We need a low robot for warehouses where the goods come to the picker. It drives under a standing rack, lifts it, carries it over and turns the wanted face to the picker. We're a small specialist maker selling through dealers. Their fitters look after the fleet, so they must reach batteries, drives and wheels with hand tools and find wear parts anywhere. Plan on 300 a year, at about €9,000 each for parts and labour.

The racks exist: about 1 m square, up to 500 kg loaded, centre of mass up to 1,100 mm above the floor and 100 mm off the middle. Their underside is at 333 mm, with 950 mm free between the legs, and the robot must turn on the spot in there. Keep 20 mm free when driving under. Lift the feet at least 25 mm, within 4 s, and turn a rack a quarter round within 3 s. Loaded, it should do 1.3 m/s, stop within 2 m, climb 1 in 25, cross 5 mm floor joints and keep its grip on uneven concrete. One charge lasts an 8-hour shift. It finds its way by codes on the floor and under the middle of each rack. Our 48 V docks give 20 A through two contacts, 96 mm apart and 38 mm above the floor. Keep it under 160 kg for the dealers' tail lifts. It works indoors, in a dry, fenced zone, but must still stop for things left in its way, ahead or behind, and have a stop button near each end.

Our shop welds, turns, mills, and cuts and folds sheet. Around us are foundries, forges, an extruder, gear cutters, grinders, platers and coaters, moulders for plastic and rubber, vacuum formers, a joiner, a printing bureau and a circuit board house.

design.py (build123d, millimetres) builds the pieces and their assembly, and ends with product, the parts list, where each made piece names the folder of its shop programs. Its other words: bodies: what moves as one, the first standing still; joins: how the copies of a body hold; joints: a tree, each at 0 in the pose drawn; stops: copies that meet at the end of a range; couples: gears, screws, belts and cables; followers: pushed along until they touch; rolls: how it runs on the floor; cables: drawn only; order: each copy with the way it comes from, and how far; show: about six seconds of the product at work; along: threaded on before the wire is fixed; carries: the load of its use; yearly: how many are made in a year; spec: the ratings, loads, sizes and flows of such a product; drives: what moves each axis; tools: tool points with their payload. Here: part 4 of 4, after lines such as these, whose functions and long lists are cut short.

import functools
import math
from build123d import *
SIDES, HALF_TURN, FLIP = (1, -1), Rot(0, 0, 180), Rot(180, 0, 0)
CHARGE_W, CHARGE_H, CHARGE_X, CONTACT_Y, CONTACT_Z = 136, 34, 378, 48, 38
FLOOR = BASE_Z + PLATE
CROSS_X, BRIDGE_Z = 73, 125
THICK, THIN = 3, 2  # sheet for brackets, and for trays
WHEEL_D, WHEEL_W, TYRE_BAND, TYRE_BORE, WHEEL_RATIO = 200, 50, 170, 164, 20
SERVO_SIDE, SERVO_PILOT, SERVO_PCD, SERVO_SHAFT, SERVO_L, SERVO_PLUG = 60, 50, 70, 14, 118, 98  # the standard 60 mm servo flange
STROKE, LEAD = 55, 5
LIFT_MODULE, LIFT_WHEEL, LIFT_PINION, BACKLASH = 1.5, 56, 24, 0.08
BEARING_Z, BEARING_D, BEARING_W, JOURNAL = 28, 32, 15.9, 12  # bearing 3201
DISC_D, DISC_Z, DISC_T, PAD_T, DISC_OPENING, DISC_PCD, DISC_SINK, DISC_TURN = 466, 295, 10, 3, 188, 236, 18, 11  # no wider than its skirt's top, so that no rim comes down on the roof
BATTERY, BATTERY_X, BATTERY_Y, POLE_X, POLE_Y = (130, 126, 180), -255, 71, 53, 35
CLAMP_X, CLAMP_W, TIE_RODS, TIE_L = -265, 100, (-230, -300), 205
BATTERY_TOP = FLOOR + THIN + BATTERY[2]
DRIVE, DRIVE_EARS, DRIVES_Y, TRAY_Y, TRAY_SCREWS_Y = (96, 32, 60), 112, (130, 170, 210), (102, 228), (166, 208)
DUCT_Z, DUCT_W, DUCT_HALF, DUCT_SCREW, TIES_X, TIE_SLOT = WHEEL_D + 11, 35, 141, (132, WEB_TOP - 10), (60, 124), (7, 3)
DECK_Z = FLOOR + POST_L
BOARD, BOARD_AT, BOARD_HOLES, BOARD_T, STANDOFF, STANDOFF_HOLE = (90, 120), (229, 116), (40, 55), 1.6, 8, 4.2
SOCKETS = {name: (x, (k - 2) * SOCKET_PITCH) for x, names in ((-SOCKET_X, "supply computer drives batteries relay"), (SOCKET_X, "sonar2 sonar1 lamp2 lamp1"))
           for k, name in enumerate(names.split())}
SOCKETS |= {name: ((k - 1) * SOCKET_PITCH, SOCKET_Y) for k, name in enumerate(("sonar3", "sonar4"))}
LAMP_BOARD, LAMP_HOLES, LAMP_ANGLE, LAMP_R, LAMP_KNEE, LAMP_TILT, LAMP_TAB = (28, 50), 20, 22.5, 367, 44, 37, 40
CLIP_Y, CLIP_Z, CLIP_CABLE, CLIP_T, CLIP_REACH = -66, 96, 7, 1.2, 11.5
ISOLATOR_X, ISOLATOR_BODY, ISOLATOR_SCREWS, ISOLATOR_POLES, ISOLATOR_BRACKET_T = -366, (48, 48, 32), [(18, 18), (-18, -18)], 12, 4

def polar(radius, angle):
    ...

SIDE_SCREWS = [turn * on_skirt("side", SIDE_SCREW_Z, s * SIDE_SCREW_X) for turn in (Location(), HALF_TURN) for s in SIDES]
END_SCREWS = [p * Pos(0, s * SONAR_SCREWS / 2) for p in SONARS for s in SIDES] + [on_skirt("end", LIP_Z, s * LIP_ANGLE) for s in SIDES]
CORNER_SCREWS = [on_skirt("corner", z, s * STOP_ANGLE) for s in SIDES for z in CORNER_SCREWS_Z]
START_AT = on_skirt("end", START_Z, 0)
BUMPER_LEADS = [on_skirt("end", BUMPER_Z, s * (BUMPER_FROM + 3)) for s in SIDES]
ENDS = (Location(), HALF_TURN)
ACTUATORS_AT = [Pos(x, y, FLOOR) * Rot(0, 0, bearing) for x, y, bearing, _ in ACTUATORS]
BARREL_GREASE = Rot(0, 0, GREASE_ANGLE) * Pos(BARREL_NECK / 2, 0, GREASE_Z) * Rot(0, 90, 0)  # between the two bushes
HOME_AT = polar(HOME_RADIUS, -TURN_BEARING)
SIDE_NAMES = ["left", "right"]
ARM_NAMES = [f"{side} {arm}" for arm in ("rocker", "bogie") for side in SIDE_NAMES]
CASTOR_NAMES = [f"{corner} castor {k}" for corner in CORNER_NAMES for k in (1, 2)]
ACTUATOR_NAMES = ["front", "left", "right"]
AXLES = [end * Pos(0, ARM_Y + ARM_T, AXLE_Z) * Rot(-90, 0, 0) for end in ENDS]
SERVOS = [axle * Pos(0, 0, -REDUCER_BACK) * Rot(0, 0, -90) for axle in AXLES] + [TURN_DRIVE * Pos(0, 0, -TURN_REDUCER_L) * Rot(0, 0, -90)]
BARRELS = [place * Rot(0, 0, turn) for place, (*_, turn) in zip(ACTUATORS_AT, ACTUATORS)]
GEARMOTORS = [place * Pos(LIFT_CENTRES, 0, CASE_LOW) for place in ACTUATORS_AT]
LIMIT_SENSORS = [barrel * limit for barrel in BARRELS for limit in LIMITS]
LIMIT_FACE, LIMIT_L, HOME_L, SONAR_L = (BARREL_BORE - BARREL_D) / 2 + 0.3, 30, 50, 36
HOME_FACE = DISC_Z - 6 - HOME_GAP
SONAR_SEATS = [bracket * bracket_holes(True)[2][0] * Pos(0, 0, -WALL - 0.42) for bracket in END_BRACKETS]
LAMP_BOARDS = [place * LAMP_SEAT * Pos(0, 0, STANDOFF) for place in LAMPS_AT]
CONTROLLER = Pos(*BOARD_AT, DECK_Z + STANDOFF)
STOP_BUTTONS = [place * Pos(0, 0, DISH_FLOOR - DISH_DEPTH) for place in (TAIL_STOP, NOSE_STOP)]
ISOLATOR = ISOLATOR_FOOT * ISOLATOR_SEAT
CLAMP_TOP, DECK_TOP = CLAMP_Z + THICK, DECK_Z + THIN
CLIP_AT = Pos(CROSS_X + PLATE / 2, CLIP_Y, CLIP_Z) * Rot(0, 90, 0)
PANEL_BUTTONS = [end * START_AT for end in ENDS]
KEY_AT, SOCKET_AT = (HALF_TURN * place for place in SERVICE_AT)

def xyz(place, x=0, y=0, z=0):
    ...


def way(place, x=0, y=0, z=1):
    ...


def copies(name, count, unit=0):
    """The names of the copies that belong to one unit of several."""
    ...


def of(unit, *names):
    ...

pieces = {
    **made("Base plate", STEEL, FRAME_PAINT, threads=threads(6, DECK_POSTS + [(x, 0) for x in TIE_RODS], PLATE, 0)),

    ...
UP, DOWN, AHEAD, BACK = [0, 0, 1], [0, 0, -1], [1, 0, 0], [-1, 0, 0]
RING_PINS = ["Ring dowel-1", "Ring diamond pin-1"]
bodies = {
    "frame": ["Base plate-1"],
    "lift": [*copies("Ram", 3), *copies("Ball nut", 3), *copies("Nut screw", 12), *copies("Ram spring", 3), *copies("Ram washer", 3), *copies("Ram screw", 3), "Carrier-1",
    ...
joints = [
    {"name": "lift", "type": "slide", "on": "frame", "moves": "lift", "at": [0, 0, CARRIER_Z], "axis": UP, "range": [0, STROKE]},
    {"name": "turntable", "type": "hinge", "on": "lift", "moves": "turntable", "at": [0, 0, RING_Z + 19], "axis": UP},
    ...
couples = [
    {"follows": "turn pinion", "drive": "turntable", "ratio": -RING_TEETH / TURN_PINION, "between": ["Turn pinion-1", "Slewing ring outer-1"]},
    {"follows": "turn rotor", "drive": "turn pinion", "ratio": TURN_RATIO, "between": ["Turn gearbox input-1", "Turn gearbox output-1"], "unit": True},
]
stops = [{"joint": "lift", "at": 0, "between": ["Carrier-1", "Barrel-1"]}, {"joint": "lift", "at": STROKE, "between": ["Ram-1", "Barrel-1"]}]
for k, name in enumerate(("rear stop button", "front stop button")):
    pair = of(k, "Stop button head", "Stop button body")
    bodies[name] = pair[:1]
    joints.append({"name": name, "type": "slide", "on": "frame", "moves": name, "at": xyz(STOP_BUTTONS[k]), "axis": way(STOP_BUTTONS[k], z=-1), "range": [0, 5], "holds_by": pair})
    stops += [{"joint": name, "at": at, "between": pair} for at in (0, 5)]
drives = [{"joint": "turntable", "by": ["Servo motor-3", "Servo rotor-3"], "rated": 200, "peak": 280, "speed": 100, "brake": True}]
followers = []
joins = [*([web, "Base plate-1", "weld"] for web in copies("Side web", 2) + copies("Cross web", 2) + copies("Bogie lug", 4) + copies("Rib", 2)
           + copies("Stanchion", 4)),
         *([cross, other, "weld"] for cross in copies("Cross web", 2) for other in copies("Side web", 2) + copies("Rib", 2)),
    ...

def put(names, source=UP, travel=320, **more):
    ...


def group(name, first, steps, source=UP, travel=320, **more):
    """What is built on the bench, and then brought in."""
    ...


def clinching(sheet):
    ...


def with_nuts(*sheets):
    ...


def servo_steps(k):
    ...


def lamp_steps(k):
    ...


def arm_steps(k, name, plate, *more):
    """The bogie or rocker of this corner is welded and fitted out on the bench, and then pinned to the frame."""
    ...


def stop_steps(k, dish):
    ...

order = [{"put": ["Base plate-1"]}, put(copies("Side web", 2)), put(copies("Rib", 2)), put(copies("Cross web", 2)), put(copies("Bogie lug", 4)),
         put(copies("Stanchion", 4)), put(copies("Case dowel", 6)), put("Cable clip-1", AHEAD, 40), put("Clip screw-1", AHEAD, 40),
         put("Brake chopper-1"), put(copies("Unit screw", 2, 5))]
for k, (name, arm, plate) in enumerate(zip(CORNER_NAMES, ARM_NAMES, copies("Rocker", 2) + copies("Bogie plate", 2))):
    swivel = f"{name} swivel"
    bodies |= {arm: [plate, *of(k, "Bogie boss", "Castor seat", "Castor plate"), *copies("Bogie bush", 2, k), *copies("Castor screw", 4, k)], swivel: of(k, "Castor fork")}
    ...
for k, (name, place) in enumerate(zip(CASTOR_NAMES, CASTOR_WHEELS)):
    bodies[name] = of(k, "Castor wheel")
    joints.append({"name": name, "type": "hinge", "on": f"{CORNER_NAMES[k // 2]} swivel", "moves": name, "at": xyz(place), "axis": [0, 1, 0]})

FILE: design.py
for k, side in enumerate(SIDE_NAMES):
    rocker, bogie, wheel, rotor, out, inward = *ARM_NAMES[k::2], f"{side} wheel", f"{side} rotor", way(AXLES[k]), way(AXLES[k], z=-1)
    bodies[rocker] += of(k, "Buffer")
    bodies[bogie] += [*of(k, "Wheel gearbox", "Servo motor"), *copies("Gearbox screw", 8, k), *copies("Servo screw", 4, k)]
    bodies[wheel] = [*of(k, "Wheel gearbox flange", "Wheel hub", "Tyre", "Tyre band"), *copies("Wheel screw", 6, k)]
    bodies[rotor] = of(k, "Servo rotor", "Wheel gearbox input")
    joints += [{"name": name, "type": "hinge", "on": bogie, "moves": name, "at": xyz(place), "axis": [0, 1, 0]} for name, place in ((wheel, AXLES[k]), (rotor, SERVOS[k]))]
    followers.append({"joint": rocker, "between": of(k, "Buffer", "Bogie plate"), "toward": -1})
    couples.append({"follows": rotor, "drive": wheel, "ratio": WHEEL_RATIO, "between": of(k, "Wheel gearbox input", "Wheel gearbox flange"), "unit": True})
    drives.append({"joint": wheel, "by": of(k, "Servo motor", "Servo rotor"), "rated": 24, "peak": 72, "speed": 860, "brake": True})
    joins.append([*of(k, "Tyre band", "Wheel hub"), "press"])
    order += [*arm_steps(k + 2, bogie, of(k, "Bogie plate")), *arm_steps(k, rocker, of(k, "Rocker"), put(of(k, "Buffer"), DOWN, 30)),
              *group(f"{side} drive", of(k, "Wheel gearbox", "Wheel gearbox flange", "Wheel gearbox input"), servo_steps(k), out),
              put(copies("Gearbox screw", 8, k), out, 120), put(of(k, "Cable duct")), put(copies("Duct screw", 2, k), out, 100),
              *group(wheel, of(k, "Wheel hub"), [put(of(k, "Tyre", "Tyre band"), inward, 60)], path=[way(AXLES[k], z=12), [0, 0, 240]]),
              put(copies("Wheel screw", 6, k), out, 100)]

for k, name in enumerate(ACTUATOR_NAMES):
    screw, pinion, place = f"{name} lift screw", f"{name} lift pinion", ACTUATORS_AT[k]
    bodies |= {screw: of(k, "Ball screw", "Screw bearing inner", "Wheel key", "Lift wheel", "Spindle nut"),
               pinion: of(k, "Lift motor output", "Lift pinion", "Lift pinion washer", "Lift pinion screw")}
    joints += [{"name": body, "type": "hinge", "on": "frame", "moves": body, "at": at, "axis": UP}
               for body, at in ((screw, xyz(place, z=BEARING_Z + BEARING_W / 2)), (pinion, xyz(GEARMOTORS[k])))]
    couples += [{"follows": screw, "drive": "lift", "ratio": -360 / LEAD, "between": of(k, "Ball screw", "Ball nut"), "unit": True},
                {"follows": pinion, "drive": screw, "ratio": -LIFT_WHEEL / LIFT_PINION, "between": of(k, "Lift pinion", "Lift wheel")}]
    drives.append({"joint": "lift", "by": of(k, "Lift motor", "Lift motor output"), "rated": 3700, "peak": 7400, "speed": 20, "brake": True})
    joins += [*([ring, f"Barrel-{k + 1}", "press"] for ring in copies("Ram bush", 2, k) + of(k, "Wiper")), [*of(k, "Bearing circlip", "Gear case"), "snap"]]
    order += group(f"{name} actuator", of(k, "Gear case"), [
        put(of(2 * k, "Grease nipple"), UP, 30), put(of(k, "Screw bearing outer", "Screw bearing inner"), UP, 60), put(of(k, "Bearing circlip"), UP, 60),
        *group(f"{name} ram", of(k, "Ram"), [put(of(k, "Ball screw", "Ball nut"), DOWN, 120), put(copies("Nut screw", 4, k), DOWN, 100)], UP, 70),
        *group(f"{name} barrel", of(k, "Barrel"), [put(ring, UP, 110) for ring in copies("Ram bush", 2, k) + of(k, "Wiper")], UP, 200),
        put(copies("Barrel screw", 4, k), DOWN, 70), put(of(k, "Wheel key"), path=[way(place, 5, 0, 0), [0, 0, -40]]), put(of(k, "Lift wheel"), DOWN, 50),
        put(of(k, "Spindle nut"), DOWN, 30), put(of(2 * k + 1, "Grease nipple"), way(BARRELS[k] * BARREL_GREASE), 30),
        put(of(k, "Lift motor", "Lift motor output"), UP, 240), put(copies("Lift motor screw", 4, k), DOWN, 60),
        *(put(part, DOWN, 40) for part in of(k, "Lift pinion", "Lift pinion washer", "Lift pinion screw")),
        *(put(copies(part, 2, k), way(LIMIT_SENSORS[2 * k]), 70) for part in ("Limit sensor", "Sensor nut"))])
order += [
    put(copies("Case screw", 12)),
    *group("cameras", "Camera bridge-1",
           [put("Camera-1", UP, 30), put("Camera-2", DOWN, 30), put(copies("Camera screw", 2), UP, 80), put(copies("Camera nut", 2), DOWN, 80)]),
    put(copies("Bridge screw", 4)),
    *with_nuts(*copies("Drive tray", 2)), put(copies("Tray screw", 8)), put(copies("Servo drive", 6)), put(copies("Drive screw", 12)),
    *with_nuts(*copies("Side bracket", 4), *copies("End bracket", 4)), put("Isolator bracket-1"), put(copies("Bracket screw", 18)),
    put(of(0, "Isolator", "Isolator knob"), AHEAD, 50), put(copies("Isolator screw", 2), BACK, 60),
    *(put(name, way(seat), 70) for name, seat in zip(copies("Ultrasonic sensor", 4), SONAR_SEATS)),
    *(put(name, path=[way(seat, z=-SONAR_L), [0, 0, 200]]) for name, seat in zip(copies("Sonar nut", 4), SONAR_SEATS)),
    put("Battery tray-1"), put(copies("Tie rod", 2)), put(copies("Tie nut", 2)), put(copies("Battery", 2)), put("Battery pad-1"),
    *group("battery clamp", "Battery clamp-1", [put(copies("Clamp stud", 8), DOWN, 20)]), put(copies("Clamp nut", 2)),
    put(["Converter-1", "Safety relay-1", "Charge diode-1", *copies("Cover plug", 2), "Contactor-1", "Precharge-1", "Main fuse-1", "Bus block-1"]),
    put(copies("Unit screw", 10) + copies("Stud nut", 8)),
    *group("charge block", "Charge block-1",
           [put(copies("Charge contact", 2), AHEAD, 50),
            *(put(parts, BACK, 30) for parts in (copies("Contact nut", 2), copies("Contact lug", 2), copies("Contact nut", 2, 1)))]), put(copies("Block screw", 2)),
    *(step for k in range(2) for step in group(f"scanner {k + 1}", of(k, "Scanner bracket"),
                                               [*clinching(f"Scanner bracket-{k + 1}"), put(of(k, "Laser scanner"), [0, 1, 0], 90),
                                                put(copies("Scanner screw", 4, k), UP, 30)])), put(copies("Foot screw", 4), DOWN, 40),
    put(copies("Post", 8)),
    *group("deck", "Deck-1", [*clinching("Deck-1"), put(copies("Standoff", 4), DOWN, 30), put("Controller board-1", UP, 30), put(copies("Board screw", 4), UP, 30),
                              *lamp_steps(0), *lamp_steps(1),
                              put("Computer-1", UP, 100), put(copies("Unit screw", 2, 6), UP, 100)]),
    put(copies("Deck screw", 4)),
    *group("carrier", "Carrier-1", [put(RING_PINS, UP, 40),
                                    *group("turn drive", of(0, "Turn gearbox", "Turn gearbox output", "Turn gearbox input"), servo_steps(2), DOWN, 60),
                                    put(copies("Turn gearbox screw", 4), UP, 70), put("Pinion guard-1", UP, 60), put(copies("Guard screw", 2), UP, 70),
                                    put(of(0, "Slewing ring inner", "Slewing ring outer"), UP, 60), put(copies("Ring screw", 8), UP, 70),
                                    *(put(part, UP, 70) for part in of(0, "Turn pinion", "Turn pinion washer", "Turn pinion screw", "Window", "Centre ring")),
                                    put(copies("Centre screw", 4), UP, 40), put("Home sensor-1", UP, 80), put("Sensor nut-7", UP, 60)]),
    put(copies("Ram spring", 3), UP, 60), put(copies("Ram washer", 3), UP, 60), put(copies("Ram screw", 3), UP, 80),
    *group("shell", "Shell-1", [put("Lamp band-1", path=[[-30, 0, -20], [0, 0, -280]])]), put(copies("Roof screw", 4), UP, 40),
    *(put(name, way(place), 60) for name, place in zip(copies("Cover screw", 4), SIDE_SCREWS)),
    *group("nose", "Nose-1", [*stop_steps(1, "Nose dish-1"), put("Start button-1", way(START_AT), 60), put("Start button nut-1", way(START_AT, z=-1), 260),
                              put(of(0, "Left bumper", "Right bumper"), AHEAD, 160)], AHEAD, 260),
    *group("tail", "Tail-1", [*stop_steps(0, "Stop dish-1"),
                              *(step for name, place in (("Power button", PANEL_BUTTONS[1]), ("Brake release", KEY_AT), ("Service socket", SOCKET_AT))
                                for step in (put(f"{name}-1", way(place), 60), put(f"{name} nut-1", way(place, z=-1), 260))),
                              put("Tail bumper-1", BACK, 200)], BACK, 260),
    *(put(name, way(place), 80) for name, place in zip(copies("Cover screw", 16)[4:], [end * place for end in ENDS for place in END_SCREWS])),
    *(put(name, way(place), 80) for name, place in zip(copies("Corner screw", 8), [end * place for end in ENDS for place in CORNER_SCREWS])),
    *group("disc", "Disc-1", [put("Pad-1", UP, 20), put("Home flag-1", DOWN, 30), put("Table skirt-1", DOWN, 30), put(copies("Skirt screw", 6), DOWN, 80)], UP, 100),
    put(copies("Disc screw", 6), UP, 50),
]

# ================================================================ Cables
def cable(d, colour, *corners, on_lift=0):
    """A lead along straight runs, with bends of 3.3 diameters; so many of its first stations ride on the lift."""
    points = [Vector(*p) for p in corners]
    ways = [(b - a).normalized() for a, b in zip(points, points[1:])]
    stations = [(points[0], ways[0])]
    for point, before, after in zip(points[1:], ways, ways[1:]):
        lead = 3.3 * d * math.tan(math.radians(before.get_angle(after)) / 2)
        stations += [(point - before * lead, before)] * ((point - before * lead - stations[-1][0]).length > 2) + [(point + after * lead, after)]
    stations = stations[:-1 if (points[-1] - stations[-1][0]).length < 2 else None] + [(points[-1], ways[-1])]
    return {"d": d, "finish": f"{colour} rubber",
            "through": [["lift" if k < on_lift else "frame", [round(v, 1) for v in p], [round(v, 3) for v in w]] for k, (p, w) in enumerate(stations)]}


def swinging(lead, body, plug, heading):
    """A fixed lead with a free span before it, from a plug on a moving body."""
    return lead | {"through": [[body, plug, heading], *lead["through"]]}


def to_socket(name, z):
    """The last two corners of a lead that comes down on a socket of the controller."""
    x, y, top = xyz(CONTROLLER, *SOCKETS[name], BOARD_T)
    return (x, y, z), (x, y, top)


def down_to(x, y, z, top):
    """The last two corners of a lead that comes down on a terminal."""
    return (x, y, z), (x, y, top)


def out_of(place, start, run):
    """The first two corners of a lead that leaves a part along its -z."""
    return xyz(place, z=-start), xyz(place, z=-start - run)


def in_duct(y, rear, front):
    """The corners behind and before a cable duct."""
    return (rear, y, LANE_Z), (front, y, LANE_Z)


def under_deck(y, rear, front):
    """Through a duct, and down to the gap between rocker and deck."""
    return *in_duct(y, rear, front), (front, y, GAP_Z)


def looped(d, colour, end, aside, reach, heights):
    """From drive to drive on both trays, at their front (1) or rear (-1) plugs: from the inner drive outward, one loop for each height."""
    return [cable(d, colour, *((end * x, s * (y + aside), z) for x, y in ((PEYE_X, a), (reach, a), (reach, b), (PEYE_X, b))))
            for s in SIDES for a, b, z in zip(DRIVES_Y, DRIVES_Y[1:], heights)]


def isolator_pole(side, z):
    """The two corners of a lead that comes down on one of the isolator's terminals."""
    x, y, top = xyz(ISOLATOR, side * ISOLATOR_POLES, ISOLATOR_BODY[1] / 2 + 10, -ISOLATOR_BODY[2] / 2 - 4)
    return down_to(x, y, z, top)


PEYE_X, POLES_X, POLE_Z, BUS_X, BAR_Z = DRIVE[0] / 2 + 3, BATTERY_X + POLE_X, BATTERY_TOP + 14, CLAMP_X + 22, CLAMP_TOP + 37
OUTER_POLE, INNER_POLE = BATTERY_Y + POLE_Y + 9, BATTERY_Y - POLE_Y - 9
INNER, MIDDLE, OUTER = DRIVES_Y
RELAY_TOP, CONVERTER_TOP, DIODE_TOP, PLUG_TOP, PORT_Z = FLOOR + 68, FLOOR + 37, FLOOR + 34, FLOOR + 48, DECK_TOP + 24

LANE_Z, GAP_Z = DUCT_Z + THIN + 3.6, DECK_Z - 10
EYE_X, EYE_Z = CHARGE_X - 7.6, CONTACT_Z + 8
CLIP_X = xyz(CLIP_AT, z=CLIP_CABLE / 2 + CLIP_T)[0]

# Rails
#   48 V battery, 80 A fuse: two 24 V boxes in series -> main fuse, which pulls out -> isolator, locked off from outside -> live bar of the bus block.
#   The packs are full at 58.8 V and the charge ends at 57.4. The chopper cuts in at 62, the drives trip at 70, and fuse, isolator, contactor and diode are rated 80.
#   Charging, 20 A: contacts -> charge diode -> 25 A tap of the live bar; service socket -> the other 25 A tap. Neither needs the 24 V, so a flat robot charges.
#   48 V drives, 37 A rated and 75 A peak: live bar -> main contactor -> switched bar -> a 30 A tap and a trunk of 2 x 6 mm2 for each tray, looped on in 2 x 2.5 mm2.
#   The precharge bridges the contactor for 0.7 s before it closes: 2.7 A at most into the drives' 6 mF. The chopper, on the switched side, takes a stop's 730 J at 990 W.
#   24 V, 6 A: 5 A tap of the live bar -> power button -> converter -> computer 0.9 A; safety relay with contactor, scanners and brakes 2.6 A; controller with
#   the drives' logic, ultrasonic sensors and lamps 1.2 A. With the power button out the 24 V is gone, the contactor is open and all brakes are closed.
#   3.3 V, 0.3 A: step-down on the controller, for its processor, gyro and CAN transceiver.
# Drivers and inputs
#   Left tray, from inside: left lift, right lift, left wheel. Right tray: turntable, front lift, right wheel. One hybrid cable takes a motor's phases, brake and encoder to its drive.
#   Each lift's two limit sensors go to its drive: they slow it for the last 4 mm down and 6 mm up, and the encoder ends the stroke. The home sensor goes to the turntable's drive.
#   Violet: CAN and the logic's 24 V, from the controller through all six drives.
#   The CAN bus is a short star, to drives, batteries and computer. Both of its terminators are on the controller, so those units have none switched in.
#   Ultrasonic sensors, lamps, both BMS and the relay's state have sockets on the controller; cameras, scanners and the relay's CANopen go to the computer, which switches the scanners' fields.
# Stop circuit: the safety relay has three output groups, each with a yellow lead of its own
#   1, the two wheels' drives, and 2, the drives of the lifts and the turntable: quick stop, both channels of safe torque off, the brakes' 24 V and a fault loop. 3: contactor and precharge.
#   Protective stop, category 2: a scanner's stop output gives quick stop to groups 1 and 2. Torque and contactor stay on, and 2 s after the field is clear the relay
#   frees the drives by itself and tells the computer, which drives on. The field reaches 1.8 m ahead at full speed, and a wider one slows the robot first.
#   From 1.5 m/s a stop takes 0.25 m to respond and 1.25 m to brake, in 1.7 s; down 3 degrees the same 0.9 m/s2 would take 46 N m of the 72.
#   Emergency stop, category 1: both stop buttons (two channels), three safety edges and both fault loops. At once: quick stop. After 2.2 s: torque off, brakes' 24 V off,
#   contactor open. The brakes only hold. This stop latches: only the start button resets it, and only if the contactor's mirror contact shows it open.
#   A fault in group 2 takes torque and brakes' 24 V from that group at once, so that no ram runs on alone, while the wheels keep theirs for their stop.
#   The brake release has its own lead to each wheel motor's brake, and a diode in the drive's output keeps its 24 V from the other brakes. Its NC contacts
#   keep all torque off meanwhile. With flat packs, a charger in the service socket powers it.
# The leads of nose and tail end in a keyed plug each, with slack to draw the cover off by 100. The harness's ties and lugs are not drawn
cables = [
    # Battery circuit, 10 mm2; the poles' leads leave sideways, under the table's skirt
    cable(5.8, "red", (POLES_X, -OUTER_POLE, POLE_Z), (POLES_X, -154, POLE_Z), (-241, -154, 239), (-241, -115, 239)),
    cable(5.8, "red", (-295, -108, 241), (-330, -108, 241), *isolator_pole(1, 241)),
    cable(5.8, "red", *isolator_pole(-1, 222)[::-1], (-305, 100, 270), *down_to(CLAMP_X, 96, 270, BAR_Z + 1)),
    cable(5.8, "red", (CLAMP_X, 44, BAR_Z + 1), (CLAMP_X, 44, 279), *down_to(CLAMP_X, -66, 279, CLAMP_TOP + 48)),
    cable(5.8, "red", (CLAMP_X, -37, 256), (-279, 36, 248)),
    cable(5.8, "black", (POLES_X, OUTER_POLE, POLE_Z), (POLES_X, 154, POLE_Z), (-251, 154, BAR_Z), (-251, 108, BAR_Z)),
    cable(5.8, "black", (POLES_X, -INNER_POLE, POLE_Z), (POLES_X, INNER_POLE, POLE_Z)),
    # Precharge, across the contactor
    cable(2, "red", (-270, -66, 254), (-292, -66, 254), (-292, -18, 250), *down_to(-277, -18, 250, CLAMP_TOP + 27)),
    cable(2, "red", (-260, -42, 252.5), (-253, -42, 252.5), *down_to(-253, -18, 252.5, CLAMP_TOP + 27)),
    # Trunks and loops to the drives, and the chopper
    cable(9, "orange", (BUS_X, 88, 221), (-180, 88, 221), (-135, 76, 221), (-82, INNER - 8, 218), (-PEYE_X, INNER - 8, 218)),
    cable(9, "orange", (BUS_X, 56, 220), (-172, 56, 220), (-150, -60, 220), (-82, 8 - INNER, 218), (-PEYE_X, 8 - INNER, 218)),
    *looped(6, "orange", -1, -8, 72, (206, 218)),
    cable(5, "orange", (-PEYE_X, OUTER - 8, 194), (-98, OUTER - 8, 194), (-98, 192, 74), (-54, 192, 74), (-36, 192, 35), (-36, 170, 35)),
    # Motors. The wheel motors' leads swing with the bogies; the turn motor's swings between its plug and the clip, which stands at half of the stroke
    *(swinging(cable(7, "orange", (CROSS_X - 4, s * 172, 138), (98, s * 172, 138), (98, s * (OUTER - 8), 188), (PEYE_X, s * (OUTER - 8), 188)),
               f"{side} bogie", [0, s * 97, 138], [0, s, 0]) for s, side in zip(SIDES, SIDE_NAMES)),
    cable(6, "orange", (-135, 52, 192), (-135, 30, 192), (-92, 30, 192), (-92, INNER + 8, 184), (-PEYE_X, INNER + 8, 184)),
    cable(6, "orange", (-135, -52, 192), (-135, -30, 192), (-92, -30, 178), (-92, MIDDLE + 8, 174), (-PEYE_X, MIDDLE + 8, 186)),
    cable(6, "orange", (283, 0, 192), (307, 0, 192), (307, -45, 206), (120, 8 - MIDDLE, 206), (80, 8 - MIDDLE, 192), (PEYE_X, 8 - MIDDLE, 192)),
    swinging(cable(7, "orange", (CLIP_X, CLIP_Y + 6, CLIP_Z), (CLIP_X, CLIP_Y - 12, CLIP_Z), (94, -104, CLIP_Z), (94, 8 - INNER, 183), (PEYE_X, 8 - INNER, 183)),
             "lift", xyz(SERVOS[2], SERVO_SIDE / 2 + 11, 0, -SERVO_PLUG), way(SERVOS[2], 1, 0, 0)),
    # Limit and home sensors
    *(cable(3, "grey", *out_of(LIMIT_SENSORS[k] * FLIP, LIMIT_FACE + LIMIT_L, 10), *run, (120, -MIDDLE - 8, z), (PEYE_X, -MIDDLE - 8, z)) for k, z, run in
      ((0, 190, [(262, 34, 115), (262, 34, 216), (262, -62, 216), (150, -160, 216)]), (1, 196, [(242, 47, 221), (250, -62, 221), (146, -152, 221)]))),
    *(cable(3, "grey", *out_of(LIMIT_SENSORS[k] * FLIP, LIMIT_FACE + LIMIT_L, 14), *run, (-PEYE_X, y + 8, z)) for k, y, z, run in
      ((2, INNER, 193, [(-84, 92, 118), (-84, 98, 193), (-66, INNER + 8, 193)]), (3, INNER, 198, [(-78, 84, 198), (-66, INNER + 8, 198)]),
       (4, MIDDLE, 204, [(-84, -92, 118), (-84, -100, 209), (-84, MIDDLE + 8, 204)]), (5, MIDDLE, 209, [(-78, -82, 204), (-79, MIDDLE + 8, 209)]))),
    # The home sensor's lead hangs in a loop for the stroke
    cable(3, "grey", (*HOME_AT, HOME_FACE - HOME_L), (*HOME_AT, 150), (96, -INNER - 12, 150), (96, -INNER - 12, 194), (PEYE_X, -INNER - 8, 194), on_lift=1),
    # CAN and 24 V to the drives
    cable(5, "violet", (PEYE_X, OUTER + 8, 206), (120, OUTER + 8, 206), *to_socket("drives", 206)),
    *looped(5, "violet", 1, 8, 69, (206, 218)),
    cable(5, "violet", (PEYE_X, INNER - 8, 192), (69, INNER - 8, 192), (69, 8 - INNER, 192), (PEYE_X, 8 - INNER, 192)),
    # Stop circuit: the relay's first group, to the two wheels' drives
    cable(4, "yellow", (233, -94, RELAY_TOP), (233, -94, 124), (146, -104, 128), (140, -160, 140), (112, 8 - OUTER, 160), (112, 8 - OUTER, 211), (PEYE_X, 8 - OUTER, 211)),
    cable(4, "yellow", (PEYE_X, 8 - OUTER, 223), (72, 8 - OUTER, 225), (72, -150, 233), (72, 150, 233), (72, OUTER - 8, 225), (PEYE_X, OUTER - 8, 223)),
    # Its second group, to the drives of the three lifts and the turntable
    cable(4, "yellow", (233, -99, RELAY_TOP), (233, -99, 116), (146, -98, 118), (106, -152, 140), (106, -152, 215), (75, 8 - MIDDLE, 214), (PEYE_X, 8 - MIDDLE, 214)),
    *looped(4, "yellow", 1, -8, 70, (200,)),
    cable(4, "yellow", (PEYE_X, INNER - 8, 222), (69, INNER - 8, 222), (69, 8 - INNER, 222), (PEYE_X, 8 - INNER, 222)),
    # Its third group, to contactor and precharge; its state to the controller, and its CANopen to the computer
    cable(5, "yellow", (CLAMP_X - 21, -54, 228), (-307, -54, 228), (-307, -150, 228), (-218, -241, 227), *under_deck(-241, -180, 224), (224, -130, GAP_Z), *down_to(230, -105, GAP_Z, RELAY_TOP)),
    cable(2, "yellow", (CLAMP_X, -33, 224), (CLAMP_X, -27, 224)),
    cable(3, "grey", (233, -81, RELAY_TOP), (233, -81, 134), (154, -66, 134), (154, 50, 134), (154, 50, 194), *to_socket("relay", 194)),
    cable(4, "blue", (181, -180, PORT_Z), (156, -180, PORT_Z), (156, -180, 122), (250, -124, 112), *down_to(277, -106, 112, RELAY_TOP)),
    # From the brake release's contacts in the tail's plug straight to the brakes of the two wheel motors
    swinging(cable(3, "yellow", (-60, -166, 134), (-100, -191, 128), (-306, -191, 128), *down_to(-354, -104, 128, PLUG_TOP)), "right bogie", [-8, -86, 136], BACK),
    swinging(cable(3, "yellow", (-52, 50, 140), (-52, -156, 140), (-100, -186, 122), (-303, -186, 122), *down_to(-347, -105, 122, PLUG_TOP)), "left bogie", [-8, 86, 136], BACK),
    # Nose: stop button, start button and edges to the plug, and on to the relay
    cable(4, "yellow", xyz(STOP_BUTTONS[1], -19, 0, -38), *((*polar(384, angle), 160) for angle in (32, 22, 12)), (358, 24, 160), (358, -24, 160), (372, -58, 160), (372, -58, 132),
          *down_to(342, -77, 108, PLUG_TOP)),
    cable(4, "black", *out_of(PANEL_BUTTONS[0], 30, 20), (362, -57, 170), (362, -57, 116), *down_to(350, -66, 100, PLUG_TOP)),
    cable(3, "black", *out_of(BUMPER_LEADS[0], 0, 40), (316, 88, 90), (316, -66, 96), *down_to(338, -66, 96, PLUG_TOP)),
    cable(3, "black", *out_of(BUMPER_LEADS[1], 0, 22), (373, -93, 130), *down_to(352, -76, 130, PLUG_TOP)),
    cable(5, "yellow", (340, -94, PLUG_TOP), (340, -94, 116), *down_to(277, -98, 116, RELAY_TOP)),
    # Tail: stop button, edge, power button, brake release and service socket to the plug; from there to bus block, converter and relay
    cable(4, "yellow", *out_of(STOP_BUTTONS[0], 47, 16), (-300, -200, 146), (-360, -115, 140), *down_to(-354, -78, 120, PLUG_TOP)),
    cable(3, "black", *out_of(HALF_TURN * BUMPER_LEADS[0], 0, 22), (-373, -93, 112), (-373, -70, 112), *down_to(-355, -70, 100, PLUG_TOP)),
    cable(4, "red", *out_of(PANEL_BUTTONS[1], 30, 20), *down_to(-346, -62, 164, PLUG_TOP)),
    cable(4, "yellow", *out_of(KEY_AT, 30, 15), (-347, -76, 140), (-347, -76, PLUG_TOP)),
    cable(7, "red", *out_of(SOCKET_AT, 30, 24), (-342, 20, 200), *down_to(-337, -70, 200, PLUG_TOP)),
    cable(7, "red", (-338, -88, PLUG_TOP), (-338, -88, 230), (-326, 60, 230), (CLAMP_X - 22, 60, 230)),
    cable(5, "black", (-338, -99, PLUG_TOP), (-338, -99, 196), (-324, -156, 204), *under_deck(-235.5, -206, 209), (209, -140, GAP_Z), *down_to(180, -112, 105, CONVERTER_TOP)),
    cable(7, "yellow", (-348, -99, PLUG_TOP), (-348, -99, 194), (-331, -163, 204), *under_deck(-247.5, -208, 236), *down_to(236, -115, GAP_Z, RELAY_TOP)),
    # The converter's loads
    cable(5, "black", (120, -88, CONVERTER_TOP), (120, -88, 90), (146, -52, 90), (150, 62, 90), (150, 62, 182), *to_socket("supply", 182)),
    cable(4, "black", (120, -108, CONVERTER_TOP), (120, -108, 90), (154, -116, 110), (154, -116, PORT_Z), (181, -116, PORT_Z)),
    cable(4, "black", (180, -87, CONVERTER_TOP), (180, -87, 108), *down_to(231, -87, 108, RELAY_TOP)),
    # Computer and cameras
    cable(4, "blue", (279, -75, PORT_Z), (296, -75, PORT_Z), (296, -75, 228), *to_socket("computer", 228)),
    cable(5, "blue", (23, 0, BRIDGE_Z + THICK + 24), (96, 0, BRIDGE_Z + THICK + 24), (140, -78, PORT_Z), (181, -78, PORT_Z)),
    cable(5, "blue", (23, 0, BRIDGE_Z - 24), (52, 0, BRIDGE_Z - 24), (52, -50, BRIDGE_Z - 24), (52, -50, 143), (108, -50, 143), (140, -90, PORT_Z), (181, -90, PORT_Z)),
    # Charging, 6 mm2
    cable(4.5, "red", (EYE_X, CONTACT_Y, EYE_Z), (EYE_X, CONTACT_Y, 66), (330, CONTACT_Y, 66), (290, CONTACT_Y, 80), *down_to(235, 88, 84, DIODE_TOP)),
    cable(4.5, "red", (CLAMP_X, 108, BAR_Z), (CLAMP_X, 184, BAR_Z), *under_deck(256, -208, 199), (199, 150, GAP_Z), *down_to(235, 112, GAP_Z, DIODE_TOP)),
    cable(4.5, "black", (-251, 96, BAR_Z + 1), (-251, 96, 266), (-251, 176, 264), *under_deck(249, -198, 207), (207, 175, GAP_Z), (270, 110, 120), (305, 20, 105), (305, -CONTACT_Y, 66),
          *down_to(EYE_X, -CONTACT_Y, 66, EYE_Z)),
    # Battery management
    cable(3, "grey", (POLES_X, BATTERY_Y, BATTERY_TOP + 8), (POLES_X, BATTERY_Y, 229), (-178, BATTERY_Y, 229), (-178, 180, 229), *in_duct(234, -178, 193),
          *to_socket("batteries", LANE_Z)),
    cable(3, "grey", (POLES_X + 6, -BATTERY_Y, BATTERY_TOP + 4), (-184, -BATTERY_Y, BATTERY_TOP + 4), (-184, BATTERY_Y, BATTERY_TOP + 4),
          (POLES_X + 6, BATTERY_Y, BATTERY_TOP + 4)),
    # Scanners: supply and stop outputs to the relay, data to the computer
    cable(4, "yellow", (349, -35, 125), (349, -51, 125), (322, -85, 126), *down_to(277, -85, 126, RELAY_TOP)),
    cable(4, "blue", (349, -35, 131), (349, -49, 133), (332, -56, 172), (308, -92, PORT_Z), (279, -92, PORT_Z)),
    cable(4, "yellow", (-349, 35, 125), (-349, 58, 125), (-327, 52, 176), (-327, -150, 176), (-262, -228, 206), *in_duct(-253.5, -205, 248), (248, -252, GAP_Z),
          (277, -150, GAP_Z), *down_to(277, -114, GAP_Z, RELAY_TOP)),
    cable(4, "blue", (-349, 35, 131), (-349, 49, 133), (-328, 40, 184), (-328, -158, 184), (-266, -234, 209), *in_duct(-258, -207, 256), (300, -215, 200),
          (300, -175, PORT_Z), (279, -175, PORT_Z)),
    # Ultrasonic sensors and lamps
    cable(3, "grey", *out_of(SONAR_SEATS[0], SONAR_L - 2, 12), (326, 56, 125), (326, 56, 194), *to_socket("sonar1", 194)),
    cable(3, "grey", *out_of(SONAR_SEATS[1], SONAR_L - 2, 12), (326, -58, 110), (324, -52, 200), (320, 40, 200), *to_socket("sonar2", 200)),
    cable(3, "grey", *out_of(SONAR_SEATS[2], SONAR_L - 2, 11), (-325, -130, 164), (-325, 136, 164), (-286, 186, 208), *in_duct(238, -190, 211), *to_socket("sonar3", LANE_Z)),
    cable(3, "grey", *out_of(SONAR_SEATS[3], SONAR_L - 2, 11), (-326, 150, 160), (-292, 192, 206), *in_duct(242, -192, 229), *to_socket("sonar4", LANE_Z)),
    *(cable(3, "grey", xyz(board, -LAMP_BOARD[0] / 2, 0, BOARD_T), xyz(board, -LAMP_BOARD[0] / 2 - 10, 0, BOARD_T), *to_socket(name, 238))
      for board, name in zip(LAMP_BOARDS, ("lamp1", "lamp2"))),
]

product = {
    "name": "Shelf-lifting warehouse robot, 500 kg",
    "yearly": 300,
    "pieces": pieces,
    "bodies": bodies,
    "joins": joins,
    "joints": joints,
    "stops": stops,
    "couples": couples,
    "followers": followers,
    "drives": drives,
    "tools": [{"on": "Pad-1", "at": [0, 0, DISC_Z + DISC_T + PAD_T], "payload_kg": 500}],
    "rolls": {"along": AHEAD, "wheels": [["left wheel", "Tyre-1"], ["right wheel", "Tyre-2"],
                                         *([name, *of(k, "Castor wheel")] for k, name in enumerate(CASTOR_NAMES))]},
    "cables": cables,
    "order": order,
    "carries": [{"on": ["Pad-1"], "newtons": 4900}],
    "show": [{"light": True, "seconds": 0.3}, {"move": {"roll": 500}, "seconds": 1.4}, {"move": {"lift": STROKE}, "seconds": 1.3},
             {"move": {"turntable": 180}, "seconds": 1.6},
             {"move": {"roll": 0}, "seconds": 1.4}, {"move": {"lift": 0}, "seconds": 1}],
    "spec": {"size": [833, 670, 308], "grams": 130000, "volts": 48, "watts": 1500, "run_hours": 8,
             "loads": [{"on": "Pad-1", "newtons": 4900, "way": DOWN, "at": [*polar(100, bearing), DISC_Z + DISC_T + PAD_T]} for bearing in (60, 180)]},
}
